Hand-over after the visit to the online homewares brand

They want a small round robot that dusts tile and wood floors with a dry throw-away pad. It has no suction, app or map. Their buyers live in small flats and want something cheap that they switch on and leave. They plan 200,000 a year, sold online at about €20, so our works cost should stay near €5 without cells.

- Across: at most 260 mm, to pass between chair legs. Height: at most 75 mm, to go under sofas.
- Mass: at most 550 g, ready to run.
- Wiped path: at least 190 mm.
- It finds its own way off walls and furniture, and never runs faster than 0.35 m/s.
- Supply: AA cells (IEC LR6, up to 14.5 x 50.5 mm), 6 V, at most 1.5 W; 1.5 hours a set. No lithium in the parcel.
- There are children about: cells come out only with a tool. A cell put in backwards does no harm.
- Pads change without tools, and one spare travels on board.
- One start button, easy to spot in the web photo, takes a 10 N push.
- A hand leaning on the top with 50 N breaks nothing.
- Hair and dust must not reach the works. A jammed wheel must not overheat anything.
- Radio interference to CISPR 14-1.
- It survives a 0.8 m drop in its carton. Returns are opened, repaired and resold.

We have moulding machines from 50 to 400 t, a toolroom, a press shop, pad printing, ultrasonic welding and assembly lines. Suppliers nearby do die casting, plating, turned and headed parts, springs, boards, rubber, die cutting, blow moulding and packaging.

## Design

**What the floor, the flat and the parcel ask**

The robot pulls a light pad over hard floor, so travel needs little force. The hard cases are a wall, a jam, a hand on the top and the parcel. I take 400 g ready to run, or 3.9 N. Heights are above the floor.

**Getting off a wall without a computer**

1. *One motor and a swivelling drive.* Two driven wheels with a bumper and a controller would steer better. They need a second motor and gear train, switches and a processor, which a €5 works cost can't carry. Instead, one motor turns an upright shaft, and a 1:1 bevel pair passes this to an axle in a cage that can swivel endlessly. If the wheels can't roll, the cage goes round until they can. No wire crosses the swivel.

2. *Three supports.* The drive stands 54 mm ahead of centre and two idlers 55 mm behind, 114 mm apart. The cells lie near the middle, and the floor carries 0.3 N of pad and ring directly, so the drive carries 3.6 x 55/109 = 1.8 N.

3. *Friction holds the heading.* The cage bears on the gearbox through a greased ring of 9.2 mm mean radius: 1.8 N x 0.16 x 9.2 mm = 2.6 mN·m. Travel needs an estimated 2 mN·m. At a wall the cage should break away near 11 mN·m, also an estimate.

**Speed and torque from a toy motor**

4. *Ratio 48:1.* The 130-size motor runs at 12,500 rpm unloaded at 6 V. With 22 mm wheels, 0.35 m/s is 304 rpm, so the ratio must exceed 41. Stages of 10:30, 10:40 and 10:40 give 48. Even unloaded on fresh cells at 6.5 V, the speed is 13,500/48 x π x 0.022/60 = 0.32 m/s.

5. *Torque.* At 70% efficiency, the rated 0.7 mN·m becomes 24 mN·m at the upright shaft, twice what the cage needs to break away. Stall gives 121 mN·m. That puts 12 N on the last spur teeth: 12/(2.5 x 0.5 x 0.3) = 32 MPa in the acetal pinion. The bevel teeth see an estimated 37 MPa. Acetal yields near 60 MPa, so it carries both.

6. *The motor lies flat.* Standing over the gears, it would reach about 70 mm with its tabs, and lid and top would use up the rest of the 75 mm. Lying down, it needs a crown gear, which also supplies the 3:1 stage, and the gearbox ends at 45 mm.

7. *Plastic bearings.* From the motor's pinion to the output gear, acetal and nylon alternate, greased in a closed nylon case. Steel shafts run directly in the mouldings, which saves bushes. Shaft and axle are cold headed with collars and shoulders, so each gear and wheel is pressed home against a stop. Turning them would waste steel and time at 200,000 a year.

**A pad that doesn't lift the wheels**

8. *Floating ring.* With a pad fixed to the body, a thick pad would take weight off the tyres. Here the pad clings to 16 hook tabs on a ring that floats 1.2 mm up and down on six pegs. Ring, tabs and pad weigh about 30 g, so the pad always presses with 0.3 N and drags with an estimated 0.11 N. The price is that only the outer band is pressed.

**Cells below, spare pad on top**

9. *Battery bay.* Four AA cells lie side by side behind a door in the base. A top door would take the spare pad's place. A captive M2.5 screw keeps children out and can't get lost. Lips stand about 0.2 mm ahead of each plus contact, so the flat end of a reversed cell shouldn't touch it.

10. *Hatch.* A 222 mm pad folded three times is about 111 x 56 x 8 mm. The recess is 112 x 56 x 9 mm, under a hatch that a fingertip opens.

**A body that opens for repair**

11. *Shell and base.* Both are ABS with walls of mostly 1.2 to 1.5 mm. Six screws join them, since returns must be opened; welding would be cheaper but final. The top cover snaps on with six square hooks that stay shut and hides the windows in the deck. Two props end 0.2 mm over the battery bay, so a push on the top goes into the base.

12. *Button.* A black cap in a chromed bezel rests on a latching switch. At 10 N the board sees (10 x 38/4)/(18.2 x 1.6²/6) = 12 MPa, against 300 MPa or more for FR4.

13. *Electrics.* The single-sided board carries the switch, a resettable fuse and a MOSFET; the last two aren't in the model yet. The fuse holds 0.25 A, which is 1.5 W at 6 V, and trips at 0.5 A. A 100 nF capacitor sits on the motor against interference.

**Making**

- Injection moulded: body, trim, door, pad ring, wheels and idlers in ABS; gearbox, crown gear and output gear in PA6; pinion, middle gear, bevel gears and cage in acetal; tyres in TPE. Tall walls and posts have draft. Only the shell needs a slide, for its rear vents.
- Cold headed and knurled: upright shaft and drive axle.
- Stamped and nickel plated: five battery contacts, with four coiled springs.
- Die cut: pad and hook tabs.
- Bought: motor, switch, connectors, capacitor, pins, screws and nut.

**Leads**

Two leads run from the cells and two from the motor, through clips on the base. Their plugs have two and three ways, so they can't be swapped. No lead runs to the shell.

**Assembly**

1. Press a bevel gear on the upright shaft and put the shaft up through the cage, then the neck up through the gearbox tray.
2. Add pins and gears, press the output gear home, lay in the motor with its pinion, and screw the lid on.
3. Lay the axle with its bevel gear and wheels in the cage, and snap the cover on.
4. Put the pad ring under the base and its screws in from above. Push in contacts and idlers.
5. Lower the drive in and screw it from below. Screw the board on and plug it in.
6. Press in the door's nut, set the shell on and drive six screws from below.
7. Add cap, bezel, top cover and hatch, then cells, door, tabs and pad.

For repair, peel off the pad. The six shell screws are then reached through notches in the ring.

**Check against the brief**

- Across: met, 232 mm over the nub on the side wall.
- Height: met, 65 mm over the front knob.
- Mass: met by estimate, 400 g; to be weighed.
- Wiped path: 222 mm over the pad and 211 mm over the tabs, but not shown as wiped. Straight ahead, no tab runs over two strips of 35 mm and one of 7 mm; if they stay dusty, tabs must be added there.
- Speed: not shown yet. 0.32 m/s leaves 8% for the motor's spread, so its order must cap it at 13,400 rpm unloaded at 6 V.
- Leaving walls: to be tested. The margin of 2.6 over 2 mN·m that holds the heading is thin; if it wanders, the thrust ring must be wider.
- Supply: met, 6 V from alkaline cells, without lithium; cells of 14.5 x 50.5 mm fit the 14.7 mm cradles and leave each spring 4 mm. Power: met by estimate in normal use, 0.19 A x 6 V = 1.1 W at a wall; a jam draws more until the fuse trips.
- Run time: met by calculation. 0.25 A x 1.5 h = 0.38 Ah, against about 2 Ah in an alkaline cell.
- Tool for the cells: met. Reversed cell: to be tested with several makes.
- Pad change: met. Spare pad: to be tested after the recess is enlarged; its floor is 55.4 mm wide for a 55.5 mm pad, whose square corners don't fit its round ones.
- Button: visible by its chrome ring; 10 N met by calculation for the board, to be tested for the switch.
- 50 N on the top, and the carton drop: to be tested.
- Hair and dust: to be tested. The gears are cased, and the cage's disc leaves a 0.7 mm gap in its well. Its two open hook windows, 6 x 2.2 mm, must be covered.
- Jam: to be tested. Fresh cells should drive an estimated 0.7 A and trip the fuse; nearly spent ones may not. Just under 0.5 A puts 0.5² x 6 Ω = 1.5 W into the motor; if that overheats it, the fuse must trip lower.
- CISPR 14-1: to be tested.
- Repair: met for motor and board, which come out after undoing screws; the cage, its pressed gears and the gearbox tray are changed as a unit.
- Cost: not costed; the parts must be priced against the €5 before tooling. One motor, no processor, plastic bearings, headed shafts and a single-sided board serve it.

A trade-off that I accept: the pad's middle only trails. Still open: the well's collar is 1 mm above the floor, so a higher step stops the robot, and short of a jam only a second press or empty cells stop it. The buyer must say which tile edges it has to cross and whether it needs a timer.

What I don't accept: it can't sense stairs, and could fall on someone below. This need is missed, and the robot can't be released until floor feelers stop the motor at a drop, whichever way it travels. The model below doesn't have them. Four things have to be worked out: where they go, since the pad leaves only 115 - 111 = 4 mm free inside the body's edge; a foot that slides every way without catching in tile joints; contacts that switch off the MOSFET; and how far the robot coasts after that.

design.py (build123d, millimetres) builds the pieces and their assembly, and ends with product, the parts list, where each made piece names the folder of its shop programs. Its other words: bodies: what moves as one, the first standing still; joins: how the copies of a body hold; joints: a tree, each at 0 in the pose drawn; holds_by: the pair that keeps a setting, or hand, or load; loose: taken away before the rest moves; lifted: off the floor for this move; stops: copies that meet at the end of a range; couples: gears, screws, belts and cables; followers: pushed along until they touch; rolls: how it runs on the floor; cables: drawn only; order: each copy with the way it comes from, and how far; show: about six seconds of the product at work; along: threaded on before the wire is fixed; yearly: how many are made in a year; spec: the ratings, loads, sizes and flows of such a product; turn: leaves its place by turning; drives: what moves each axis. Part 1 of 2:

FILE: design.py
"""Round floor-dusting robot: one motor and a swivelling bump-and-go drive over a dry pad. The knob is its front (+y)."""
from functools import cache
from math import acos, atan, cos, pi, radians, sin, tan

from build123d import *


# Mouldings
WALL = 1.5
RIB = 1.0
DRAFT = 1.0
FINE_DRAFT = 0.5  # on ribs, bores and guides
LEAD_IN = 0.3
PLAY, SNAP_PLAY = 0.2, 0.15
SPRUE_HOLE, SHELL_SPRUE_Y = 4, 9  # shell and base are fed in the middle, and their sprues drilled away

# Tapping screws 2.6 x 8 and their bosses
SCREW_D, SCREW_L, HEAD_D, HEAD_H = 2.6, 8, 4.9, 2.1
PILOT_D, CLEAR_D, BOSS_D, SEAT_D = 2.1, 2.9, 5.5, 5.7
SOCKET_D = SEAT_D + 2.8
FLANGE_D, FLANGE_T = 8, 0.7  # of those with a washer head

# Shell
BODY_R = 115
SKIRT_Z, DECK_Z, TOP_Z = 6.5, 55, 58
UNDER_DECK = DECK_Z - WALL
RIM_IN_R, RIM_OUTER_ROUND, RIM_INNER_ROUND = 107.5, 4.3, 2
KNOB_Y, KNOB_D, KNOB_Z, KNOB_ROUND, KNOB_DRAFT, PLINTH_Z = 104, 13.5, 65, 1.8, 4, 56.2
DISH_R, DISH_DEPTH = 20, 0.4
NOTCH_W, NOTCH_R = 41, 110.5
SCOOP_W, SCOOP_R, SCOOP_Z, NAIL_GAP = 31, 99, 52, 1  # for a fingertip under the hatch's edge
NUB_ANGLE, NUB_W, NUB_OUT, NUB_H = 27, 6, 2, 5  # on the foot of the right wall
VENTS, VENT_PITCH, VENT_W, VENT_ROUND = 7, 7, 3, 0.5
VENT_H, VENT_Z = 8, 16
LEDGE_R, SPOKE_W, WINDOW_Y, WINDOW_ROUND = 93, 40, 7, 6
BIN_L, BIN_W, BIN_Y, BIN_Z, BIN_ROUND = 112, 56, -42, 46, 12  # recess under the hatch
POSTS, POST_R, POST_CORE_D = 6, 98, 4
DECK_RIB_X, DECK_RIB_T, DECK_RIB_Z, PROP_Y, PROP_D = 15, 1.2, 48, 6, 9

# Top cover and hatch
COVER_R, COVER_BEVEL, COVER_DROP, COVER_EDGE = 104.5, 2, 1.2, 0.9
COVER_SKIRT = 1.1
UNDER_COVER = TOP_Z - WALL
SCALLOP_R = 10
HATCH_W, HATCH_Y, HATCH_ROUND, SEAM = 149.5, 1, 15, 0.5
TONGUE_X, TONGUE_W, TONGUE_L, TONGUE_ROOT, TONGUE_TIP, HATCH_TILT = 40, 12, 3, 1, 1.3, 10
TONGUE_END = HATCH_Y - SEAM + TONGUE_L
COVER_HOOKS, HATCH_HOOKS = (-25, 25, 73, 107, 155, 205), (254, 286)  # degrees from +x
HOOK_W, CATCH_Z, BARB, BARB_H = 8, 45.5, 0.9, 2.8
CATCH_R = COVER_R + PLAY
# The hatch's hooks let go at a pull of about 6 N. Their tips swing 0.8 outward as it tilts, so their slots flare by as much
LATCH_W, LATCH_SLOT_W, LATCH_FLARE, LATCH_CREST_Z, LATCH_TIP_Z, LATCH_TIP_R = 5, 7, 0.8, 44.2, 42, 104

# Button
BUTTON_Y = 21.5
BEZEL_L, BEZEL_W, BEZEL_ROUND, BEZEL_Z = 23, 18, 4, 59.2
CAP_L, CAP_W, CAP_ROUND, CAP_Z = 17.5, 12.5, 1.6, 59.4
CAP_WALL, CAP_FLANGE, CAP_LIFT = 1.1, 1, 0.5  # the cap rests on the stem, and only the bezel guides it
SLEEVE_Z, SLEEVE_WALL, BEZEL_FLANGE = 51, 1.1, 2
SLEEVE_L, SLEEVE_W, SLEEVE_ROUND = CAP_L + 2 * (PLAY + SLEEVE_WALL), CAP_W + 2 * (PLAY + SLEEVE_WALL), CAP_ROUND + PLAY + SLEEVE_WALL
TRAVEL, LATCHED = 2.5, 1.5
SWITCH_W, SWITCH_H, SWITCH_OUT, STEM, SWITCH_PIN, SWITCH_ROW = 8.5, 8.2, 12.5, 3.3, 2.5, 5
STEM_Z = CAP_Z - WALL

# Switch board, about the switch. It stands on the base, so no lead runs to the shell. Its sockets are side-entry JST PH
BOARD_T, BOARD_W, BOARD_LEFT, BOARD_RIGHT = 1.6, 20, -24, 32
BOARD_HOLE_X, BOARD_HOLE_Y, BOARD_PEG_X, PEG_D, PEG_HOLE, PEG_POST_D, BOARD_CORE_D = 19, -4, 14, 1.8, 2, 2.8, 3.2
BOARD_Z = STEM_Z - SWITCH_OUT
PH_PITCH, PH_END, PH_H, PH_BACK, PH_MOUTH, PH_DEPTH, PH_WALL = 2, 1.95, 4.8, 1.35, 6.25, 4.8, 0.6
PH_X = BOARD_RIGHT - PH_MOUTH
CELL_WAYS, CELL_SOCKET_Y, MOTOR_WAYS, MOTOR_SOCKET_Y = 2, -5.5, 3, 4.5  # unlike, so that the plugs can't be swapped
PLUG_COLLAR, PLUG_GRIP = 2, 0.05

# Base and pad
BASE_Z, FLOOR_T, BASE_BEVEL, LIP_Z = 2.7, 1.3, 0.7, 10.5
FLOOR_Z = BASE_Z + FLOOR_T
BASE_R = BODY_R - WALL - PLAY
TOWER_Z, SPIGOT = 25, 1.5
FLOOR_RIB_R, FLOOR_RIB_Z = 82, 9
SWIVEL_Y, IDLER_X, IDLER_Y = 54, 57, -55
WELL_D, COLLAR_D, COLLAR_Z, WELL_Z = 37.4, 40.2, 1, 24.5
CLIPS, CLIP_L, CLIP_Z, WIRE_D, CLIP_SLOT, CLIP_WEDGE = ((50, -8, 0), (76, 36, 90)), 12, 16, 1.3, 5, 3  # x, y, turn
PAD_D, PAD_HOLE, PAD_SQUARE = 222, 41, (20, 19)
PAD_T, TAB_T = 1, 1.5
TAB_L, TAB_W = 20, 11

# Pad ring. It carries the hook tabs and floats under the base's raised brim, so the pad wipes with the weight of
# ring, tabs and pad (0.3 N) whatever its thickness, and the robot's own weight stays on the wheels.
RING_R, RING_W, RING_T, FLOAT = 101, 12, 1.5, 1.2
RING_Z = PAD_T + TAB_T
BRIM_R, BRIM_Z, BRIM_T = RING_R - RING_W / 2 - 1, RING_Z + RING_T + FLOAT, 1.2
GUIDES, GUIDE_D, GUIDE_PLAY, GUIDE_Z = 6, 8.8, 0.4, 10.5
RING_PEG_Z = GUIDE_Z + FLOAT
TABS_BETWEEN_POSTS, TAB_PITCH = (3, 2, 3, 3, 2, 3), 16  # degrees

# Idlers
IDLER_D, IDLER_W, IDLER_HUB_W, IDLER_PIN_L = 20, 7, 8, 20
IDLER_Z = IDLER_D / 2
POCKET_R, POCKET_W = IDLER_D / 2 + 1.2, IDLER_HUB_W + 0.4
FINGER_X, FINGER_W, FINGER_T, FINGER_BARB = 8.1, 2.2, 1, 0.45

# Bay for four AA cells (IEC LR6, 14.5 x 50.5 at most)
CELL_D, CELL_L, CELL_NUB_D, CELL_NUB_H = 14.3, 50.3, 5.1, 1.2
CELLS, CELL_PITCH, BAY_Y, ROOF_Z = 4, 15.2, -8, 19.4
CELL_Z = (FLOOR_Z + ROOF_Z + PLAY) / 2
CRADLE_X, CRADLE_R, CRADLE_Z = 14, 7.35, 14.5
PLATE_X, PLATE_T, PLATE_GAP = 27.7, 0.4, 1.2
PLATE_H = 2 * (ROOF_Z - CELL_Z)
BAY_L, BAY_W = 2 * (PLATE_X + PLATE_T + RIB), CELLS * CELL_PITCH
LANES = [BAY_Y + (k - (CELLS - 1) / 2) * CELL_PITCH for k in range(CELLS)]
PLATE_BARB, PLATE_BARB_L, PLATE_BARB_Y = 0.25, 2, 4
DIMPLE_D, DIMPLE_H, SPRING_COLLAR_D, SPRING_COLLAR_H = 3.5, 0.9, 3.6, 0.8
LUG_W, LUG_H, LUG_HOLE = 3, 6, 1.2
LUG_HOLE_Y = PLATE_H / 2 + LUG_H - LUG_W / 2
SPRING_D, SPRING_WIRE, SPRING_COILS, SPRING_FREE = 4.8, 0.5, 3.5, 7.5
SPRING_FITTED = 2 * PLATE_X - DIMPLE_H - CELL_L
DOOR_L, DOOR_W, DOOR_GAP = BAY_L + 3.8, BAY_W + 3.8, 0.25
DOOR_SCREW_Y, DOOR_SEAT_Z, DOOR_EAR_D = BAY_Y - DOOR_W / 2 - 7.5, 5.1, 8.6
DOOR_TONGUE_X, DOOR_TONGUE_W, DOOR_TONGUE_L, TONGUE_WINDOW_Z = 20, 8, 2.4, 6.4
# The door's captive M2.5 screw is run through a thread moulded in the door, and then turns free on its waist; its nut is ISO 4032
DOOR_SCREW_D, DOOR_SCREW_PITCH, DOOR_SCREW_L, WAIST_D, WAIST_L = 2.5, 0.45, 6, 1.8, 2.5
DOOR_THREAD_Z = DOOR_SEAT_Z + (WALL - DOOR_SCREW_PITCH) / 2
NUT_AF, NUT_H, NUT_GRIP, NUT_Z = 5, 2, 0.08, DOOR_SEAT_Z + 2 * WALL
KEEPER_D, KEEPER_BORE, KEEPER_DRAFT, KEEPER_Z, KEEPER_WEB_Z = 5.2, 3, 2, NUT_Z + NUT_H + LEAD_IN, 20  # the shell's post over the nut

# Gears: 10:30 crown, 10:40 and 10:40 of module 0.5, then a 16:16 bevel pair of module 0.8
MODULE, PRESSURE, SHIFT, THINNING = 0.5, 20, 0.3, 0.05
BEVEL_MODULE, BEVEL_THINNING = 0.8, 0.08
PINION_TEETH, CROWN_TEETH, WHEEL_TEETH, BEVEL_TEETH = 10, 30, 40, 16
RATIO = CROWN_TEETH / PINION_TEETH * (WHEEL_TEETH / PINION_TEETH) ** 2
PIN_D, RUN_D, PRESS_D, PIN_SEAT_D, GEAR_PIN_L = 2, 2.15, 1.92, 2.05, 14
# Shaft and axle are stepped: each gear and wheel is pressed home against a collar or shoulder, and the thin ends' knurls clear the journals' bores
JOURNAL_D, JOURNAL_BORE, BEVEL_BORE, SHAFT_COLLAR_D, SHAFT_COLLAR_T = 3, 3.15, 2.94, 4.4, 1
MIDDLE_X = MODULE * (PINION_TEETH + WHEEL_TEETH) / 2
CROWN_X = 2 * MIDDLE_X
FACE, GEAR_WEB, HUB_D = 2.5, 1.4, 4.6
END_PLAY = 0.1
SHAFT_PLAY = 0.4  # under and over the output gear; the teeth push each bevel gear back against the cage, which sets their mesh
CROWN_ROOT, CROWN_TIP = 3.45, 2.3  # below the motor's axis
CROWN_SECTIONS = ((7.2, 0.5, 0.23), (8.5, 0.8, 0.14))  # radius; half widths of a tooth at root and tip
CROWN_R, PINION_L, PINION_BORE = 8.6, 5, 1.96
BEVEL_TOE, BEVEL_BACK, BEVEL_HUB, BEVEL_R, BEVEL_HUB_D = 4.6, 7.6, 8.2, 6.9, 6  # from the apex; outside radius

# Motor, size 130, and gearbox, about the swivel
MOTOR_D, MOTOR_FLATS, MOTOR_L, MOTOR_CAP, MOTOR_BOSS_D, MOTOR_BOSS_H, MOTOR_SHAFT_L = 20.1, 15.1, 25, 5, 6.1, 1.6, 9.5
MOTOR_TAIL_D, MOTOR_TAIL_H = 10, 2
MOTOR_TAB_X, MOTOR_TAB = 6.6, (0.4, 2, 3)
MOTOR_X, MOTOR_Z = CROWN_X + 15, 36
BOX_FLOOR, BOX_CEILING = MOTOR_Z - MOTOR_FLATS / 2, MOTOR_Z + MOTOR_FLATS / 2
BOX_R = 12.5
BOX_END = MOTOR_X + MOTOR_L + END_PLAY + WALL
BOX_MOUNTS = ((-27.5, 0), (40, 16.5), (40, -16.5))
LID_SCREWS = ((-17, 0), (58, 17), (58, -17))
LID_SEAT_Z = MOTOR_Z + 1 + WALL
CROWN_Z = MOTOR_Z - CROWN_ROOT - GEAR_WEB
MIDDLE_Z, OUTPUT_Z, OUTPUT_HUB_Z, OUTPUT_KNURL = 34.5, 37.8, 42.3, 3
CROWN_TOP = MIDDLE_Z + FACE + 0.5
MIDDLE_TOP, TOOTH_LEAD = 41.6, 0.8  # the output gear finds these chamfered teeth before its knurl bites
CROWN_PIN_Z, MIDDLE_PIN_Z = 29, 29.8

# Swivel cage and drive wheels
WHEEL_D, TYRE_W, TRACK, WHEEL_RIM_D, WHEEL_RIDGE, WHEEL_HUB_W = 22, 4, 24, 17, (18.4, 1.2), 4.4
WHEEL_BORE, TYRE_GRIP = 1.97, 0.4  # the axle's knurl bites into the hub; the tyre is moulded under size for rim and ridge
AXLE_Z, AXLE_L = WHEEL_D / 2, TRACK + WHEEL_HUB_W
SHAFT_TOP = 45
DISC_D, DISC_Z, NECK_BOSS_D, NECK_BOSS_Z, NECK_D, NECK_Z = 35.6, 23, 9, 25.4, 6, 34
THRUST_D, THRUST_WALL = 19.6, 1.2  # its greased friction, 3 mN m, holds the heading against the 2 mN m of travel and gives way at a wall
CASE_L, CASE_W, CASE_WALL, CASE_Z = 19.2, 17.2, 1.3, 2.4
CASE_HOOK_Y, CASE_HOOK_W, CASE_HOOK_T, CASE_BARB, HOOK_WINDOW = 12.2, 5, 1.2, 0.6, 2.2
CASE_EAR_R, CASE_EAR_W, CASE_EAR_Z = 15.5, 14, AXLE_Z - WALL

UP = (Align.CENTER, Align.CENTER, Align.MIN)
DOWN = (Align.CENTER, Align.CENTER, Align.MAX)
CUT = Mode.SUBTRACT


def lean(height, draft=DRAFT):
    return abs(height) * tan(radians(draft))


def outline(points, plane=Plane.XZ):
    """A closed sketch through points; a third number rounds that corner."""
    with BuildSketch(plane, mode=Mode.PRIVATE) as sketch:
        Polygon(*[point[:2] for point in points], align=None)
        for x, y, radius in (point for point in points if len(point) == 3):
            fillet(sketch.vertices().sort_by_distance((x, y, 0))[0], radius)
    return sketch.sketch


def post(d, z0, z1, draft=DRAFT, mode=Mode.ADD):
    """A round boss or hole, d across at z0, that narrows by its draft toward z1."""
    radii = d / 2, d / 2 - lean(z1 - z0, draft)
    with Locations((0, 0, min(z0, z1))):
        if draft:
            Cone(*(radii if z1 > z0 else radii[::-1]), abs(z1 - z0), align=UP, mode=mode)
        else:
            Cylinder(d / 2, abs(z1 - z0), align=UP, mode=mode)


def slab(length, width, z0, z1, radius=0, draft=DRAFT, mode=Mode.ADD, edge=0):
    """A rib, block or pocket, length by width at z0, that narrows by its draft toward z1; edge rounds it there."""
    with BuildPart(mode=Mode.PRIVATE) as block:
        with BuildSketch(Plane.XY.offset(z0)):
            RectangleRounded(length, width, radius) if radius else Rectangle(length, width)
        extrude(amount=z1 - z0, taper=draft)
        if edge:
            fillet(block.edges().group_by(Axis.Z)[-1 if z1 > z0 else 0], edge)
    add(block.part, mode=mode)


def hexagon(across_flats, z0, z1, draft=0, mode=Mode.ADD):
    with BuildPart(mode=Mode.PRIVATE) as prism:
        with BuildSketch(Plane.XY.offset(z0)):
            RegularPolygon(across_flats / 2, 6, major_radius=False)
        extrude(amount=z1 - z0, taper=draft)
    add(prism.part, mode=mode)


def bore(d, z0, z1, draft=0):
    """A hole from z0 to z1, with a lead-in at z0."""
    post(d, z0, z1, draft, CUT)
    post(d + 2 * LEAD_IN, z0, z0 + (LEAD_IN if z1 > z0 else -LEAD_IN), 45, CUT)


def sector(points, width, z0, z1, draft=FINE_DRAFT):
    """A short piece of a ring on +x, width across at z0."""
    with BuildPart(mode=Mode.PRIVATE) as piece:
        revolve(outline(points), Axis.Z)
        with Locations((points[0][0], 0)):
            slab(30, width, z0, z1, draft=draft, mode=Mode.INTERSECT)
    return piece.part


def turned(angles):
    return Locations(*[Rot(0, 0, angle) for angle in angles])


def pair(x=0, y=0):
    """A place and its twin, half a turn about z."""
    return Locations(*[Rot(0, 0, angle) * Pos(x, y) for angle in (0, 180)])


# ---------------------------------------------------------------- Shell and trim

RIM_OUT_R = BODY_R - lean(TOP_Z - SKIRT_Z)
PROP_Z = ROOF_Z + WALL + PLAY
SHELL_INSIDE = [(0, UNDER_DECK), (RIM_IN_R + WALL - LEAD_IN, UNDER_DECK), (RIM_IN_R + WALL, UNDER_DECK + LEAD_IN),
                (RIM_IN_R + WALL + 0.1, TOP_Z - WALL, RIM_INNER_ROUND - WALL), (RIM_OUT_R - WALL, TOP_Z - WALL, RIM_OUTER_ROUND - WALL), (BODY_R - WALL, SKIRT_Z)]


def deck_openings():
    """The two windows beside the spoke, and the one that locates the bezel's sleeve."""
    with BuildSketch(Plane.XY.offset(UNDER_DECK), mode=Mode.PRIVATE) as openings:
        Circle(LEDGE_R)
        with Locations((0, WINDOW_Y)):
            Rectangle(2 * BODY_R, BODY_R, align=(Align.CENTER, Align.MIN), mode=Mode.INTERSECT)
        Rectangle(SPOKE_W, 2 * BODY_R, mode=CUT)
        fillet(openings.vertices(), WINDOW_ROUND)
        with Locations((0, BUTTON_Y)):
            RectangleRounded(SLEEVE_L + PLAY, SLEEVE_W + PLAY, SLEEVE_ROUND)
    return openings.sketch


def plinth(inset, foot):
    """The raised floor of the scallop round the knob, or the hollow under it."""
    with BuildPart(mode=Mode.PRIVATE) as floor:
        with Locations((0, KNOB_Y)):
            post(2 * (SCALLOP_R - SEAM - inset), foot, PLINTH_Z - inset)
        post(2 * (RIM_IN_R + 1 - inset), UNDER_DECK, TOP_Z, mode=Mode.INTERSECT)
    return floor.part


def scoop(grow, top):
    """The hollow that leads from the rim's notch under the hatch's edge, or the wall round it."""
    floor = SCOOP_Z - grow
    return sector([(SCOOP_R - grow, top), (SCOOP_R - grow + 0.2, floor), (COVER_R + 1.5 + grow / 2, floor), (NOTCH_R - 1.2 + grow / 2, top)], SCOOP_W + 2 * grow, top, floor, 3)


def latch_slot():
    """The flared way in for one of the hatch's hooks."""
    return sector([(CATCH_R + LATCH_FLARE, DECK_Z), (CATCH_R + 0.1, CATCH_Z), (CATCH_R - 2.3, CATCH_Z), (CATCH_R - 2.8, DECK_Z)], LATCH_SLOT_W, DECK_Z, CATCH_Z)


@cache
def shell_as_moulded():
    with BuildPart(mode=Mode.PRIVATE) as shell:
        # Wall, rounded rim and sunken deck
        revolve(outline([(BODY_R, SKIRT_Z), (RIM_OUT_R, TOP_Z, RIM_OUTER_ROUND), (RIM_IN_R + 0.1, TOP_Z, RIM_INNER_ROUND),
                         (RIM_IN_R, DECK_Z), (0, DECK_Z), *SHELL_INSIDE]), Axis.Z)
        # Finger notch in the rear rim, with the rim filled under it
        with turned([270]):
            add(sector([(RIM_IN_R, UNDER_DECK), (RIM_OUT_R - 1, UNDER_DECK), (RIM_OUT_R - 1, DECK_Z), (NOTCH_R + 0.5, TOP_Z - 1), (RIM_IN_R + 1, TOP_Z - 1)],
                       NOTCH_W + 2 * WALL, TOP_Z, UNDER_DECK, DRAFT))
            add(sector([(COVER_R, DECK_Z), (NOTCH_R - 0.6, DECK_Z), (NOTCH_R + 0.2, TOP_Z + 1), (COVER_R, TOP_Z + 1)], NOTCH_W, TOP_Z + 1, DECK_Z, 8), mode=CUT)
            add(scoop(WALL, UNDER_DECK))
            add(scoop(0, DECK_Z), mode=CUT)
        # Nub on the foot of the wall
        with turned([NUB_ANGLE]), Locations((BODY_R + (NUB_OUT - 1) / 2, 0)):
            slab(NUB_OUT + 1, NUB_W, SKIRT_Z, SKIRT_Z + NUB_H, 0.6, edge=0.4)
        # Knob, dished, on a plinth in the cover's scallop; its hollow opens into the rim's
        with Locations((0, KNOB_Y)):
            post(KNOB_D, DECK_Z, KNOB_Z, KNOB_DRAFT)
        fillet(shell.edges().group_by(Axis.Z)[-1], KNOB_ROUND)
        add(plinth(0, DECK_Z))
        add(plinth(WALL, UNDER_DECK), mode=CUT)
        with Locations((0, KNOB_Y)):
            post(KNOB_D - 2 * WALL, UNDER_DECK, KNOB_Z - DISH_DEPTH - WALL, KNOB_DRAFT, CUT)
            with Locations((0, KNOB_D / 2 - WALL)):
                slab(KNOB_D / 2, 3 * WALL, UNDER_DECK, DECK_Z + 0.5, mode=CUT)
            with Locations((0, 0, KNOB_Z - DISH_DEPTH + DISH_R)):
                Sphere(DISH_R, mode=CUT)
        # Recess under the hatch
        with Locations((0, BIN_Y)):
            slab(BIN_L + 2 * WALL, BIN_W + 2 * WALL, UNDER_DECK, BIN_Z - WALL, BIN_ROUND + WALL, 2, edge=2 * WALL)
            slab(BIN_L, BIN_W, DECK_Z, BIN_Z, BIN_ROUND, 2, CUT, edge=WALL)
        extrude(deck_openings(), WALL, mode=CUT)
        # Post under the recess that keeps the door's nut in its pocket; it is cored from both ends, and takes the screw's tip
        with Locations((0, DOOR_SCREW_Y)):
            post(KEEPER_D, KEEPER_Z + LEAD_IN, BIN_Z - WALL, -KEEPER_DRAFT)
            post(KEEPER_D, KEEPER_Z + LEAD_IN, KEEPER_Z, 45)
            post(KEEPER_BORE, KEEPER_Z, KEEPER_WEB_Z - WALL / 2, KEEPER_DRAFT, CUT)
            post(POST_CORE_D, BIN_Z, KEEPER_WEB_Z + WALL / 2, DRAFT, CUT)
        # Posts for the base's screws, cored from above
        with PolarLocations(POST_R, POSTS):
            post(BOSS_D, TOWER_Z, UNDER_DECK, -DRAFT)
            post(POST_CORE_D, DECK_Z, TOWER_Z + SCREW_L + 1.2, DRAFT, CUT)
            bore(PILOT_D, TOWER_Z, TOWER_Z + SCREW_L)
        # Ribs under the spoke, and props that pass a push on the top down to the cell bay
        for x in (DECK_RIB_X, -DECK_RIB_X):
            with Locations((x, (PROP_Y + KNOB_Y) / 2)):
                slab(DECK_RIB_T, KNOB_Y - PROP_Y, UNDER_DECK, DECK_RIB_Z, draft=FINE_DRAFT)
            with Locations((x, PROP_Y)):
                post(PROP_D, UNDER_DECK, PROP_Z, FINE_DRAFT)
                post(PROP_D - 2 * DECK_RIB_T - 0.2, PROP_Z, UNDER_DECK, FINE_DRAFT, CUT)
        # Stop for the hatch's tongues, which keeps its hooks engaged
        with Locations((0, TONGUE_END + SNAP_PLAY + RIB / 2)):
            slab(2 * TONGUE_X + TONGUE_W, RIB, DECK_Z, UNDER_COVER - PLAY)
        # Slots and catches for the hooks of cover and hatch
        with turned(COVER_HOOKS):
            add(sector([(CATCH_R, DECK_Z), (CATCH_R + 1.4, DECK_Z), (CATCH_R + 1.3, CATCH_Z), (CATCH_R + 0.1, CATCH_Z)], HOOK_W + 3, DECK_Z, CATCH_Z))
            add(sector([(CATCH_R, DECK_Z), (CATCH_R + 0.1, CATCH_Z), (CATCH_R - 2.6, CATCH_Z), (CATCH_R - 2.5, DECK_Z)], HOOK_W + 0.8, CATCH_Z, DECK_Z), mode=CUT)
        with turned(HATCH_HOOKS):
            add(sector([(CATCH_R, DECK_Z), (CATCH_R + 1.3 + LATCH_FLARE, DECK_Z), (CATCH_R + 1.3, CATCH_Z), (CATCH_R + 0.1, CATCH_Z)], LATCH_SLOT_W + 2.4, DECK_Z, CATCH_Z))
            add(latch_slot(), mode=CUT)
        # Vents in the rear wall
        with BuildSketch(Plane.XZ.offset(BODY_R + 1)):
            with Locations((0, VENT_Z)), GridLocations(VENT_PITCH, 0, VENTS, 1):
                RectangleRounded(VENT_W, VENT_H, VENT_ROUND)
        extrude(amount=RIM_IN_R - BODY_R, mode=CUT)
    return shell.part


@cache
def make_shell():
    with BuildPart() as shell:
        add(shell_as_moulded())
        with Locations((0, SHELL_SPRUE_Y)):
            post(SPRUE_HOLE, UNDER_DECK, DECK_Z, 0, CUT)
    return shell.part


def cover_hook():
    """A snap hook that carries on the top cover's skirt, and stays shut."""
    barb, ledge, tip = COVER_R + BARB, CATCH_Z - SNAP_PLAY, CATCH_Z - BARB_H
    return sector([(COVER_R - COVER_SKIRT, DECK_Z), (COVER_R, DECK_Z), (COVER_R + 0.1, ledge), (barb, ledge),
                   (barb, CATCH_Z - 0.8), (COVER_R - 0.1, tip), (COVER_R - 1, tip)], HOOK_W, DECK_Z, tip)


def hatch_hook():
    """A softer hook, with a ramp of 30 degrees on each side of its barb."""
    barb = COVER_R + BARB
    return sector([(COVER_R - COVER_SKIRT, DECK_Z), (COVER_R, DECK_Z), (COVER_R + 0.1, CATCH_Z + PLAY), (barb, LATCH_CREST_Z + 0.1),
                   (barb, LATCH_CREST_Z - 0.1), (LATCH_TIP_R, LATCH_TIP_Z), (COVER_R - 1, LATCH_TIP_Z)], LATCH_W, DECK_Z, LATCH_TIP_Z)


def panel_body(hatch, inset, top, rounding):
    """The top face's solid on one side of the hatch's seam, or the room inside its skirt."""
    grow, edge = (SEAM / 2 + inset) * (-1 if hatch else 1), COVER_R - inset
    with BuildPart(mode=Mode.PRIVATE) as body:
        if not hatch:
            slab(3 * BODY_R, 3 * BODY_R, DECK_Z, top)
            with Locations((0, KNOB_Y)):
                post(2 * (SCALLOP_R + inset), DECK_Z, top, -DRAFT, CUT)
        with Locations((0, HATCH_Y - BODY_R)):
            slab(HATCH_W + 2 * grow, 2 * (BODY_R + grow), DECK_Z, top, HATCH_ROUND + grow, *((DRAFT, Mode.ADD) if hatch else (-DRAFT, CUT)))
        fillet(body.edges().group_by(Axis.Z)[-1], rounding)
        # The outer edge is bevelled down into the groove
        knee = top - COVER_DROP
        revolve(outline([(0, DECK_Z - 1), (edge + lean(1), DECK_Z - 1), (edge - lean(knee - DECK_Z), knee), (edge - 2 * COVER_BEVEL, 2 * top - knee), (0, 2 * top - knee)]), Axis.Z, mode=Mode.INTERSECT)
    return body.part


def tongue_gaps(mode):
    """Gaps in the cover's skirt for the hatch's tongues."""
    with Locations((TONGUE_X, HATCH_Y), (-TONGUE_X, HATCH_Y)):
        slab(TONGUE_W + 1, 2 * TONGUE_L, DECK_Z, UNDER_COVER, mode=mode)


def nail_gap(mode):
    """Room for a fingernail under the hatch, at the rim's notch."""
    with Locations((0, -COVER_R)):
        slab(SCOOP_W, 8, DECK_Z, DECK_Z + NAIL_GAP, mode=mode)


@cache
def make_top_cover():
    with BuildPart() as cover:
        add(panel_body(False, 0, TOP_Z, COVER_EDGE))
        add(panel_body(False, COVER_SKIRT, UNDER_COVER, 0.4), mode=CUT)
        with Locations((0, BUTTON_Y)):
            slab(BEZEL_L + 0.3, BEZEL_W + 0.3, TOP_Z, UNDER_COVER, BEZEL_ROUND + 0.15, mode=CUT)
        tongue_gaps(CUT)
        with turned(COVER_HOOKS):
            add(cover_hook())
    return cover.part


@cache
def make_hatch():
    with BuildPart() as hatch:
        add(panel_body(True, 0, TOP_Z, COVER_EDGE))
        add(panel_body(True, COVER_SKIRT, UNDER_COVER, 0.4), mode=CUT)
        # Tongues that tuck under the top cover; the thin root and the chamfered tip give room to tilt
        root = TONGUE_END - TONGUE_L
        tongue = [(root, DECK_Z), (TONGUE_END, DECK_Z), (TONGUE_END, DECK_Z + TONGUE_ROOT), (TONGUE_END - LEAD_IN, DECK_Z + TONGUE_TIP),
                  (HATCH_Y + SEAM, DECK_Z + TONGUE_ROOT), (root, DECK_Z + TONGUE_ROOT)]
        for x in (TONGUE_X, -TONGUE_X):
            extrude(outline(tongue, Plane.YZ.offset(x)), TONGUE_W / 2, both=True)
        nail_gap(CUT)
        with turned(HATCH_HOOKS):
            add(hatch_hook())
    return hatch.part


@cache
def make_bezel():
    """Its origin is on the deck."""
    height, foot = BEZEL_Z - DECK_Z, SLEEVE_Z - DECK_Z
    with BuildPart() as bezel:
        slab(BEZEL_L, BEZEL_W, 0, height, BEZEL_ROUND, edge=1.2)
        # Flange that the top cover traps, and the sleeve that locates it in the deck and guides the cap
        slab(BEZEL_L + 2 * BEZEL_FLANGE, BEZEL_W + 2 * BEZEL_FLANGE, 0, UNDER_COVER - DECK_Z - 0.1, BEZEL_ROUND)
        slab(SLEEVE_L, SLEEVE_W, 0, foot, SLEEVE_ROUND, FINE_DRAFT, edge=LEAD_IN)
        slab(CAP_L + 2 * PLAY, CAP_W + 2 * PLAY, foot, height, CAP_ROUND + PLAY, FINE_DRAFT, CUT)
        fillet(bezel.faces().sort_by(Axis.Z)[-1].inner_wires()[0].edges(), 0.5)
        chamfer(bezel.faces().sort_by(Axis.Z)[0].inner_wires()[0].edges(), LEAD_IN)
    return bezel.part


@cache
def make_button_cap():
    """Its origin is on the top of the switch's stem."""
    top, shoulder = WALL, SLEEVE_Z - CAP_LIFT - STEM_Z
    with BuildPart() as cap:
        slab(CAP_L, CAP_W, shoulder, top, CAP_ROUND, FINE_DRAFT, edge=0.5)
        slab(CAP_L + 2 * CAP_FLANGE, CAP_W + 2 * CAP_FLANGE, shoulder - CAP_WALL, shoulder, CAP_ROUND + CAP_FLANGE)
        slab(CAP_L - 2 * CAP_WALL, CAP_W - 2 * CAP_WALL, shoulder - CAP_WALL, 0, 0.6, FINE_DRAFT, CUT, edge=0.4)
    return cap.part


# ---------------------------------------------------------------- Base

TOWERS = [(POST_R * cos(2 * pi * k / POSTS), POST_R * sin(2 * pi * k / POSTS)) for k in range(POSTS)] + [(x, SWIVEL_Y + y) for x, y in BOX_MOUNTS]
TOWER_FEET = ((TOWERS[:POSTS], BRIM_Z, BRIM_T), (TOWERS[POSTS:], BASE_Z, FLOOR_T))  # places; underside and thickness of the floor there
GUIDE_PLACES = [(RING_R * sin(2 * pi * k / GUIDES), RING_R * cos(2 * pi * k / GUIDES)) for k in range(GUIDES)]
BOARD_HOLES = [(side * BOARD_HOLE_X, BOARD_HOLE_Y) for side in (-1, 1)]
BOARD_PEGS = [(side * BOARD_PEG_X, BOARD_HOLE_Y) for side in (-1, 1)]
UNDER_BOARD = BOARD_Z - BOARD_T
IDLERS = [(-IDLER_X, IDLER_Y), (IDLER_X, IDLER_Y)]
DOOR_FRONT = BAY_Y + DOOR_W / 2
DOOR_TONGUES = [(DOOR_TONGUE_X, DOOR_FRONT), (-DOOR_TONGUE_X, DOOR_FRONT)]
FINGER_Z = IDLER_Z - PIN_D / 2


def idler_pocket(grow=0):
    """The arched room round an idler, or its housing."""
    r, w = POCKET_R + grow, POCKET_W + 2 * grow
    with BuildPart(mode=Mode.PRIVATE) as pocket:
        extrude(outline([(-r - 0.2, BASE_Z), (r + 0.2, BASE_Z), (r, IDLER_Z + r, r - 1), (-r, IDLER_Z + r, r - 1)], Plane.YZ), w, both=True)
        slab(w, 4 * r, IDLER_Z + r, BASE_Z, draft=-FINE_DRAFT, mode=Mode.INTERSECT)
    return pocket.part


def axle_slot(length):
    """The way in for an idler's pin, up to its saddles."""
    with BuildPart(mode=Mode.PRIVATE) as slot:
        r = PIN_SEAT_D / 2
        extrude(outline([(-r - 0.1, BASE_Z), (r + 0.1, BASE_Z), (r, IDLER_Z + PIN_D / 2, 0.95), (-r, IDLER_Z + PIN_D / 2, 0.95)], Plane.YZ), length / 2, both=True)
    return slot.part


def idler_finger():
    """One of the fingers that snap in under an idler's pin."""
    face, barb = RUN_D / 2, RUN_D / 2 - FINGER_BARB
    with BuildPart(mode=Mode.PRIVATE) as finger:
        extrude(outline([(face, FLOOR_Z), (face + FINGER_T + 0.1, FLOOR_Z), (face + FINGER_T, FINGER_Z + 0.55), (face, FINGER_Z + 0.55),
                         (barb, FINGER_Z + 0.15), (barb, FINGER_Z - 0.15), (face, FINGER_Z - 1.5)], Plane.YZ), FINGER_W / 2, both=True)
    return finger.part


def door_outline(grow=0):
    with BuildSketch(Plane.XY.offset(BASE_Z), mode=Mode.PRIVATE) as door:
        with Locations((0, BAY_Y)):
            RectangleRounded(DOOR_L + 2 * grow, DOOR_W + 2 * grow, 2 + grow)
        with Locations((0, DOOR_SCREW_Y + 5)):
            SlotCenterToCenter(10, DOOR_EAR_D + 1 + 2 * grow, rotation=90)
    return door.sketch


def contact_guides():
    """One end of the bay: a rib behind each cell's contact, and a lip on a web where two plates end. The lips keep a reversed cell off the dimple."""
    back, lip = PLATE_X + PLATE_T, PLATE_X - 0.6
    with BuildPart(mode=Mode.PRIVATE) as guides:
        with Locations((back + RIB, 0)), GridLocations(0, CELL_PITCH, 1, CELLS):
            slab(2 * RIB, 2, ROOF_Z, FLOOR_Z + 1, draft=FINE_DRAFT)
        with GridLocations(0, CELL_PITCH, 1, CELLS + 1), Locations((lip, 0)):
            slab(1.2, 4.4, ROOF_Z, FLOOR_Z + 1, draft=FINE_DRAFT)
        with GridLocations(0, CELL_PITCH, 1, CELLS + 1), Locations((back + 0.3, 0)):
            slab(2.6, PLATE_GAP, ROOF_Z, FLOOR_Z + 1, draft=FINE_DRAFT)
    return guides.part


@cache
def base_as_moulded():
    with BuildPart(mode=Mode.PRIVATE) as base:
        # Dish, with the brim raised over the pad ring and the lip that locates the shell
        inner, step, brim = BASE_R - WALL, BRIM_R - WALL, BRIM_Z + BRIM_T
        revolve(outline([(0, BASE_Z), (BRIM_R - BASE_BEVEL, BASE_Z), (BRIM_R - 0.1, BASE_Z + BASE_BEVEL), (BRIM_R, BRIM_Z),
                         (BASE_R - BASE_BEVEL, BRIM_Z), (BASE_R - 0.1, BRIM_Z + BASE_BEVEL), (BASE_R, SKIRT_Z),
                         (BASE_R - 0.1, LIP_Z - 0.6), (BASE_R - 0.6, LIP_Z), (inner + 0.1, LIP_Z), (inner, brim + LEAD_IN), (inner - LEAD_IN, brim),
                         (step + BASE_BEVEL, brim), (step, brim - BASE_BEVEL), (step - 0.1, FLOOR_Z + LEAD_IN), (step - 0.1 - LEAD_IN, FLOOR_Z), (0, FLOOR_Z)]), Axis.Z)
        # Sleeves that guide the pad ring's pegs
        with Locations(*GUIDE_PLACES):
            post(GUIDE_D, GUIDE_Z, brim, -DRAFT)
            post(BOSS_D + 2 * GUIDE_PLAY, GUIDE_Z, BRIM_Z, -FINE_DRAFT, CUT)
            post(BOSS_D + 2 * (GUIDE_PLAY + LEAD_IN) + PLAY, BRIM_Z, BRIM_Z + 2 * LEAD_IN, 45, CUT)
        # Ribs from the rim's towers toward the middle, and clips whose wedge slots grip the leads
        with BuildPart():
            with PolarLocations((BASE_R - 1 + FLOOR_RIB_R) / 2, POSTS):
                slab(BASE_R - 1 - FLOOR_RIB_R, RIB, FLOOR_Z - PLAY, FLOOR_RIB_Z, draft=FINE_DRAFT)
            revolve(outline([(BRIM_R - WALL / 2, BASE_Z), (BASE_R, BASE_Z), (BASE_R, brim - PLAY), (BRIM_R - WALL / 2, brim - PLAY)]), Axis.Z, mode=CUT)
        with Locations(*[Pos(x, y) * Rot(0, 0, angle) for x, y, angle in CLIPS]):
            slab(1.3, CLIP_L, FLOOR_Z, CLIP_Z, draft=FINE_DRAFT)
            with pair(y=CLIP_L / 6):
                slab(3, WIRE_D + PLAY, CLIP_Z, CLIP_Z - CLIP_SLOT, draft=CLIP_WEDGE, mode=CUT)
        # Screw towers: a counterbore from below, and a socket for the post above
        for places, under, wall in TOWER_FEET:
            with Locations(*places):
                post(SOCKET_D, TOWER_Z + SPIGOT, under + wall, -DRAFT)
                post(SEAT_D, TOWER_Z - WALL, under, -DRAFT, CUT)
                post(CLEAR_D, TOWER_Z - WALL, TOWER_Z, 0, CUT)
                bore(SEAT_D + 0.1, TOWER_Z + SPIGOT, TOWER_Z, DRAFT)
        # Well for the swivel, with its collar
        with Locations((0, SWIVEL_Y)):
            post(COLLAR_D, FLOOR_Z, WELL_Z, FINE_DRAFT)
            post(COLLAR_D, BASE_Z, COLLAR_Z)
            post(WELL_D, COLLAR_Z, WELL_Z, FINE_DRAFT, CUT)
            post(WELL_D + LEAD_IN, WELL_Z, WELL_Z - 2 * LEAD_IN, 45, CUT)
        # Idler housings, with saddles, snap fingers and end stops for the pins
        with Locations(*IDLERS):
            add(idler_pocket(WALL))
            add(idler_pocket(), mode=CUT)
            add(axle_slot(IDLER_PIN_L + 2 * PLAY), mode=CUT)
            with pair(x=FINGER_X), turned([0, 180]):
                add(idler_finger())
            with pair(x=IDLER_PIN_L / 2 + PLAY + 0.6):
                slab(1.2, 4, FLOOR_Z, IDLER_Z + 1.5, draft=FINE_DRAFT)
        # Cell bay, with the frame for its door and the pocket into which the door's nut is pressed from above
        extrude(door_outline(DOOR_GAP + WALL), FLOOR_T + WALL)
        with Locations((0, DOOR_SCREW_Y)):
            post(DOOR_EAR_D + 2 * WALL, FLOOR_Z, NUT_Z)
            post(SOCKET_D, NUT_Z, NUT_Z + NUT_H + 2 * LEAD_IN)
            post(DOOR_EAR_D + 2 * PLAY, FLOOR_Z, DOOR_SEAT_Z + WALL, mode=CUT)
            bore(CLEAR_D, DOOR_SEAT_Z + WALL, NUT_Z)
            hexagon(NUT_AF - NUT_GRIP, NUT_Z, NUT_Z + NUT_H, mode=CUT)
            hexagon(NUT_AF - NUT_GRIP, NUT_Z + NUT_H, NUT_Z + NUT_H + 2 * LEAD_IN, -30, CUT)
        with Locations((0, BAY_Y)):
            slab(BAY_L + 2 * WALL, BAY_W + 2 * WALL, ROOF_Z + WALL, FLOOR_Z, WALL + 0.5, -FINE_DRAFT)
            slab(BAY_L, BAY_W, ROOF_Z, FLOOR_Z, 0.5, -FINE_DRAFT, CUT)
        extrude(door_outline(DOOR_GAP), FLOOR_T, mode=CUT)
        with Locations(*DOOR_TONGUES):
            slab(DOOR_TONGUE_W + 1, 6, FLOOR_Z, TONGUE_WINDOW_Z, draft=0, mode=CUT)
        # Cradles for the cells
        with BuildPart():
            with Locations((0, BAY_Y)), pair(x=CRADLE_X):
                slab(1.2, BAY_W + WALL, ROOF_Z + 0.5, CRADLE_Z, draft=FINE_DRAFT)
            with Locations(*[(0, y, CELL_Z) for y in LANES]):
                Cylinder(CRADLE_R, BAY_L, rotation=(0, 90, 0), mode=CUT)
        # Guides for the contacts; a bridge plate runs past the middle of its two cells
        with BuildPart():
            with Locations((0, BAY_Y)):
                with turned([0, 180]):
                    add(contact_guides())
                with Locations((PLATE_X, 0), (-PLATE_X, CELL_PITCH), (-PLATE_X, -CELL_PITCH)):
                    slab(6, 6, FLOOR_Z, ROOF_Z, draft=0, mode=CUT)
                slab(BAY_L + WALL, BAY_W + WALL, FLOOR_Z, ROOF_Z, draft=0, mode=Mode.INTERSECT)
        with Locations(*[(PLATE_X - PLAY, y) for y in (LANES[0], LANES[-1])]):
            slab(2 * (PLATE_T + PLAY), LUG_W + 1, ROOF_Z, ROOF_Z + WALL, draft=0, mode=CUT)
        # Pegs that locate the board, and its posts, cored from the bay
        with Locations((0, BUTTON_Y)):
            with Locations(*BOARD_PEGS):
                post(PEG_POST_D, UNDER_BOARD, ROOF_Z + WALL, -FINE_DRAFT)
                post(PEG_D, UNDER_BOARD, BOARD_Z, 0)
                post(PEG_D, BOARD_Z, BOARD_Z + LEAD_IN, 45)
            with Locations(*[((a + b) / 2, y) for (a, y), (b, _) in zip(BOARD_HOLES, BOARD_PEGS)]):
                slab(BOARD_HOLE_X - BOARD_PEG_X, DECK_RIB_T + PLAY, ROOF_Z + WALL, UNDER_BOARD - 1, draft=FINE_DRAFT)
            with Locations(*BOARD_HOLES):
                post(BOSS_D, UNDER_BOARD, ROOF_Z + WALL, -DRAFT)
                post(BOARD_CORE_D, UNDER_BOARD - SCREW_L - 1.2, ROOF_Z, -DRAFT, CUT)
                bore(PILOT_D, UNDER_BOARD, UNDER_BOARD - SCREW_L)
    return base.part


@cache
def make_base():
    with BuildPart() as base:
        add(base_as_moulded())
        with Locations((0, BAY_Y)):
            post(SPRUE_HOLE, ROOF_Z, ROOF_Z + WALL, 0, CUT)
    return base.part


@cache
def make_pad_ring():
    top = RING_Z + RING_T
    with BuildPart() as ring:
        with BuildSketch(Plane.XY.offset(RING_Z)):
            Circle(RING_R + RING_W / 2)
            Circle(RING_R - RING_W / 2, mode=CUT)
            # Notches through which the shell's screws are reached
            with PolarLocations(POST_R - SEAT_D / 2, POSTS):
                SlotCenterToCenter(SEAT_D, SEAT_D + 1, mode=CUT)
        extrude(amount=RING_T)
        # Pegs that slide in the base; a washer-head screw in each keeps the ring on when the robot is lifted or the pad peeled off
        with Locations(*GUIDE_PLACES):
            post(BOSS_D, top, RING_PEG_Z - LEAD_IN, FINE_DRAFT)
            post(BOSS_D - 2 * lean(RING_PEG_Z - LEAD_IN - top, FINE_DRAFT), RING_PEG_Z - LEAD_IN, RING_PEG_Z, 45)
            bore(PILOT_D, RING_PEG_Z, RING_Z, FINE_DRAFT)
    return ring.part


@cache
def make_battery_door():
    with BuildPart() as door:
        extrude(door_outline(), FLOOR_T)
        with Locations((0, DOOR_SCREW_Y)):
            post(DOOR_EAR_D, FLOOR_Z, DOOR_SEAT_Z + WALL)
            post(SEAT_D, BASE_Z, DOOR_SEAT_Z, mode=CUT)
            # One turn of thread, where the mould's two pins meet, keeps the screw in the door; drawn plain
            bore(DOOR_SCREW_D, DOOR_SEAT_Z, DOOR_SEAT_Z + WALL)
        tongue = [(-1.6, FLOOR_Z), (0, FLOOR_Z), (0, FLOOR_Z + PLAY), (DOOR_TONGUE_L - 0.6, FLOOR_Z + PLAY),
                  (DOOR_TONGUE_L, FLOOR_Z + 0.6), (DOOR_TONGUE_L, FLOOR_Z + 1.4), (-1.5, FLOOR_Z + 1.4)]
        for x, edge in DOOR_TONGUES:
            extrude(outline([(edge + y, z) for y, z in tongue], Plane.YZ.offset(x)), DOOR_TONGUE_W / 2, both=True)
        # Ribs that keep the cells in their cradles
        with Locations((0, BAY_Y)), pair(x=CRADLE_X):
            slab(RIB, BAY_W - 6, FLOOR_Z, CELL_Z - CELL_D / 2 - PLAY)
    return door.part


@cache
def make_pad():
    with BuildPart() as pad:
        with BuildSketch():
            Circle(PAD_D / 2)
            with Locations((0, SWIVEL_Y)):
                Circle(PAD_HOLE / 2, mode=CUT)
            with Locations(*IDLERS):
                RectangleRounded(*PAD_SQUARE, 1, mode=CUT)
        extrude(amount=PAD_T)
    return pad.part


@cache
def make_hook_tab():
    with BuildPart() as tab:
        with BuildSketch():
            RectangleRounded(TAB_W, TAB_L, 0.5)
        extrude(amount=TAB_T)
    return tab.part


# ---------------------------------------------------------------- Contacts; each has its face on z = 0

def plate_outline(lanes, lug):
    """Two barbs on each side bite into the webs of the bay."""
    x, y, neck = (lanes * CELL_PITCH - PLATE_GAP) / 2, PLATE_H / 2, LUG_W / 2
    barbs = [(x + PLATE_BARB * (k == 0), at + k * PLATE_BARB_L / 2, 0.4) for at in (-PLATE_BARB_Y, PLATE_BARB_Y) for k in (-1, 0, 1)]
    side = [(x, -y, 0.5), *barbs, (x, y, 0.5)]
    solder_lug = [(neck, y, 0.4), (neck, y + LUG_H, 1), (-neck, y + LUG_H, 1), (-neck, y, 0.4)]
    return [*side, *(solder_lug if lug else []), *[(-a, -b, r) for a, b, r in side]]


def contact_plate(lanes, dimple=None, collar=None, lug=False):
    """A plate for that many cells, with a dimple for a plus end and a collar for a spring at the given x."""
    with BuildPart(mode=Mode.PRIVATE) as plate:
        extrude(outline(plate_outline(lanes, lug), Plane.XY), -PLATE_T)
        if lug:
            with Locations((0, LUG_HOLE_Y)):
                post(LUG_HOLE, -PLATE_T, 0, 0, CUT)
        if dimple is not None:
            with Locations((dimple, 0)):
                post(DIMPLE_D + 2 * DIMPLE_H, 0, DIMPLE_H, 45)
                post(DIMPLE_D + 2 * DIMPLE_H, -PLATE_T, DIMPLE_H - PLATE_T, 45, CUT)
        if collar is not None:
            with Locations((collar, 0)):
                post(SPRING_COLLAR_D + PLATE_T, 0, SPRING_COLLAR_H, 0)
                post(SPRING_COLLAR_D, -PLATE_T, SPRING_COLLAR_H, 0, CUT)
    return plate.part


@cache
def make_bridge_contact():
    return contact_plate(2, dimple=CELL_PITCH / 2, collar=-CELL_PITCH / 2)


@cache
def make_plus_terminal():
    return contact_plate(1, dimple=0, lug=True)


@cache
def make_minus_terminal():
    return contact_plate(1, collar=0, lug=True)


@cache
def make_contact_spring():
    """The coil's envelope as fitted; its end turn is sprung over the plate's collar."""
    with BuildPart() as spring:
        post(SPRING_D, 0, SPRING_FITTED, 0)
        post(SPRING_D - 2 * SPRING_WIRE, 0, SPRING_FITTED, 0, CUT)
    return spring.part


# ---------------------------------------------------------------- Gears; each stands on z = 0

def involute(angle):
    return tan(angle) - angle


def toothed(count, flank, first):
    """A wheel's outline from one flank: (radius, half the tooth's angle) at its root, foot, middle and tip."""
    def spot(k, side, radius, half):
        angle = first + 2 * pi * k / count + side * half
        return radius * cos(angle), radius * sin(angle)

    with BuildSketch(mode=Mode.PRIVATE) as wheel:
        with BuildLine():
            for k in range(count):
                left, right = ([spot(k, side, *point) for point in flank] for side in (-1, 1))
                for points in (left, right):
                    ThreePointArc(*points[-3:])
                    if len(points) > 3:
                        Line(*points[:2])
                Line(left[-1], right[-1])
                Line(right[0], spot(k + 1, -1, *flank[0]))
        make_face()
    return wheel.sketch


@cache
def spur(count):
    """Involute teeth: a pinion is shifted outward and has a tooth on +x, a wheel inward with a gap there."""
    shift, pressure = (SHIFT if count == PINION_TEETH else -SHIFT), radians(PRESSURE)
    pitch = MODULE * count / 2
    base, root, tip = pitch * cos(pressure), pitch - MODULE * (1.25 - shift), pitch + MODULE * (1 + shift)
    foot = max(base, root)
    at_base = (pi / 2 + 2 * shift * tan(pressure) - THINNING / MODULE) / count + involute(pressure)
    flank = [(r, at_base - involute(acos(base / r))) for r in (foot, 0.55 * foot + 0.45 * tip, tip)]
    return toothed(count, [(root, at_base)] + flank, 0 if shift > 0 else pi / count)


def spur_wheel():
    """A 40-tooth rim on a thinner web."""
    with BuildPart(mode=Mode.PRIVATE) as wheel:
        extrude(spur(WHEEL_TEETH), FACE)
        revolve(outline([(3.8, FACE), (3.9, GEAR_WEB), (7.7, GEAR_WEB), (7.8, FACE)]), Axis.Z, mode=CUT)
    return wheel.part

@cache
def make_pinion():
    with BuildPart() as pinion:
        extrude(spur(PINION_TEETH), PINION_L)
        bore(PINION_BORE, PINION_L, 0)
    return pinion.part


@cache
def make_crown_gear():
    tip = GEAR_WEB + CROWN_ROOT - CROWN_TIP
    with BuildPart() as crown:
        post(2 * CROWN_R, 0, GEAR_WEB)
        with BuildPart(mode=Mode.PRIVATE) as tooth:
            loft([outline([(-root, GEAR_WEB), (root, GEAR_WEB), (land, tip), (-land, tip)], Plane.YZ.offset(r)) for r, root, land in CROWN_SECTIONS])
        with PolarLocations(0, CROWN_TEETH, start_angle=180 / CROWN_TEETH):
            add(tooth.part)
        extrude(spur(PINION_TEETH), CROWN_TOP - CROWN_Z)
        bore(RUN_D, 0, CROWN_TOP - CROWN_Z)
    return crown.part


@cache
def make_middle_gear():
    top, tip = MIDDLE_TOP - MIDDLE_Z, MODULE * (PINION_TEETH / 2 + 1 + SHIFT)
    with BuildPart() as gear:
        add(spur_wheel())
        extrude(spur(PINION_TEETH), top)
        revolve(outline([(tip - TOOTH_LEAD, top), (tip + TOOTH_LEAD, top - 2 * TOOTH_LEAD), (tip + TOOTH_LEAD, top)]), Axis.Z, mode=CUT)
        bore(RUN_D, 0, top)
    return gear.part


@cache
def make_output_gear():
    with BuildPart() as gear:
        add(spur_wheel())
        post(HUB_D + 0.4, FACE, OUTPUT_HUB_Z - OUTPUT_Z)
        bore(PRESS_D, 0, OUTPUT_HUB_Z - OUTPUT_Z)
    return gear.part


@cache
def make_bevel_gear():
    """A mitre gear with spherical involute teeth; its origin is the apex, its hub points to +z."""
    cone, pressure = pi / 4, radians(PRESSURE)
    step = 2 * sin(cone) / BEVEL_TEETH
    base = pi / 2 - acos(sin(cone) * cos(pressure))
    root, tip = cone - atan(1.25 * step), cone + atan(step)

    def roll(angle):
        return acos(cos(angle) / cos(base)) / sin(base) - acos(tan(base) / tan(angle))

    at_base = (pi / 2 - BEVEL_THINNING / BEVEL_MODULE) / BEVEL_TEETH + roll(cone)
    flank = [(root, at_base), (base, at_base)] + [(angle, at_base - roll(angle)) for angle in ((base + tip) / 2, tip)]
    toe = BEVEL_TOE - 1
    with BuildPart() as gear:
        loft([Pos(0, 0, z) * toothed(BEVEL_TEETH, [(z * tan(angle), half) for angle, half in flank], 0) for z in (toe, BEVEL_BACK)], ruled=True)
        revolve(outline([(0, BEVEL_TOE), (toe - 0.1, BEVEL_TOE), (BEVEL_TOE + 0.1, toe - 0.2), (BEVEL_R - 0.05, toe - 0.2), (BEVEL_R, BEVEL_BACK), (0, BEVEL_BACK)]), Axis.Z, mode=Mode.INTERSECT)
        post(BEVEL_HUB_D, BEVEL_BACK, BEVEL_HUB)
        bore(BEVEL_BORE, BEVEL_TOE, BEVEL_HUB)
    return gear.part


# ---------------------------------------------------------------- Gearbox

def box_outline(inset, end):
    with BuildSketch(Plane.XY.offset(MOTOR_Z), mode=Mode.PRIVATE) as shape:
        Circle(BOX_R - inset)
        Rectangle(end - inset, 2 * (BOX_R - inset), align=(Align.MIN, Align.CENTER))
        fillet(shape.vertices().group_by(Axis.X)[-1], 2.4 - inset)
    return shape.sketch


def motor_seats(way):
    """Half-round seats for the motor's two bosses, and a notch for its tabs."""
    with BuildPart(mode=Mode.PRIVATE) as seats:
        for x, d in ((MOTOR_X, MOTOR_BOSS_D), (MOTOR_X + MOTOR_L, MOTOR_TAIL_D)):
            with Locations((x, 0, MOTOR_Z)):
                Cylinder((d + SNAP_PLAY) / 2, 6, rotation=(0, 90, 0))
        with Locations((BOX_END, 0)):
            slab(4, 2 * MOTOR_TAB_X + 2.4, MOTOR_Z, MOTOR_Z + way * 1.8)
    return seats.part


def box_half(way):
    """What tray (-1) and lid (1) share: the shell, the bulkhead and the motor's seats."""
    depth, far = way * MOTOR_FLATS / 2, -1 if way > 0 else 0
    with BuildPart(mode=Mode.PRIVATE) as half:
        extrude(box_outline(0, BOX_END), depth + way * WALL, taper=DRAFT)
        fillet(half.edges().group_by(Axis.Z)[far], 1.8)
        with BuildPart(mode=CUT) as room:
            extrude(box_outline(WALL, BOX_END + lean(depth)), depth, taper=DRAFT)
            fillet(room.edges().group_by(Axis.Z)[far], 0.5)
        with Locations((MOTOR_X - END_PLAY - 0.7, 0)):
            slab(1.4, 2 * BOX_R - WALL, MOTOR_Z + depth, MOTOR_Z, draft=FINE_DRAFT)
        add(motor_seats(way), mode=CUT)
    return half.part


def webs(places, z0, z1, width=1.2):
    """Ties from the gearbox's wall out to bosses at those places."""
    for x, y in places:
        reach = abs(y or x) - BOX_R + 0.8
        with Locations(Pos(x, y) * Rot(0, 0, 90 * y / abs(y) if y else 180) * Pos(-reach / 2, 0)):
            slab(reach, width, z0, z1, draft=FINE_DRAFT)


@cache
def make_gearbox_tray():
    under = BOX_FLOOR - WALL
    with BuildPart() as tray:
        add(box_half(-1))
        # Bearing for the cage's neck; its top, cut back for the middle gear, keeps the output gear up
        post(NECK_BOSS_D, under, NECK_BOSS_Z)
        post(NECK_BOSS_D, BOX_FLOOR, OUTPUT_Z - SHAFT_PLAY)
        with Locations((MIDDLE_X, 0)):
            post(MODULE * (WHEEL_TEETH + 3) + 0.3, NECK_Z, OUTPUT_Z, -DRAFT, CUT)
        bore(NECK_D + PLAY, NECK_BOSS_Z, NECK_Z, FINE_DRAFT)
        post(NECK_D + PLAY, NECK_Z, OUTPUT_Z, -DRAFT, CUT)
        for x, top, seat in ((MIDDLE_X, MIDDLE_Z, MIDDLE_PIN_Z), (CROWN_X, CROWN_Z, CROWN_PIN_Z)):
            with Locations((x, 0)):
                post(HUB_D, top, BOX_FLOOR, -DRAFT)
                bore(PIN_SEAT_D, top, seat)
        # Bosses for the base's towers and for the lid's screws
        webs(BOX_MOUNTS + LID_SCREWS[1:], MOTOR_Z, BOX_FLOOR)
        with Locations(*BOX_MOUNTS):
            post(BOSS_D, TOWER_Z, MOTOR_Z, -DRAFT)
            bore(PILOT_D, TOWER_Z, MOTOR_Z, FINE_DRAFT)
        with Locations(*LID_SCREWS):
            post(BOSS_D, MOTOR_Z, BOX_FLOOR)
            post(BOSS_D, MOTOR_Z, LID_SEAT_Z - WALL)
            bore(PILOT_D, LID_SEAT_Z - WALL, MOTOR_Z)
            post(PILOT_D, MOTOR_Z, BOX_FLOOR, -FINE_DRAFT, CUT)
    return tray.part


@cache
def make_gearbox_lid():
    with BuildPart() as lid:
        add(box_half(1))
        # The upright shaft's top bearing, and seats for the gears' pins
        for x, d, low, top in ((0, RUN_D, OUTPUT_HUB_Z + END_PLAY + SHAFT_PLAY, BOX_CEILING + WALL),
                               (MIDDLE_X, PIN_SEAT_D, MIDDLE_TOP + PLAY, MIDDLE_PIN_Z + GEAR_PIN_L + PLAY),
                               (CROWN_X, PIN_SEAT_D, CROWN_TOP + PLAY, CROWN_PIN_Z + GEAR_PIN_L + 2 * PLAY)):
            with Locations((x, 0)):
                post(HUB_D, low, BOX_CEILING, -DRAFT)
                bore(d, low, top)
        # Ears that sit over the tray's bosses
        webs(LID_SCREWS, MOTOR_Z, LID_SEAT_Z, BOSS_D)
        with Locations(*LID_SCREWS):
            post(SOCKET_D - 0.5, MOTOR_Z, LID_SEAT_Z)
            bore(BOSS_D + SNAP_PLAY, MOTOR_Z, LID_SEAT_Z - WALL, DRAFT)
            post(CLEAR_D, MOTOR_Z, LID_SEAT_Z, 0, CUT)
    return lid.part


# ---------------------------------------------------------------- Swivel cage and wheels

CASE_BARB_Z = CASE_EAR_Z - SNAP_PLAY
DISC_WINDOW_Y, EAR_WINDOW_Y = CASE_HOOK_Y - 0.1 + HOOK_WINDOW / 2, CASE_HOOK_Y + 0.05 - HOOK_WINDOW / 2


def axle_bearing():
    with Locations((0, 0, AXLE_Z)):
        Cylinder(JOURNAL_BORE / 2, AXLE_L, rotation=(0, 90, 0), mode=CUT)
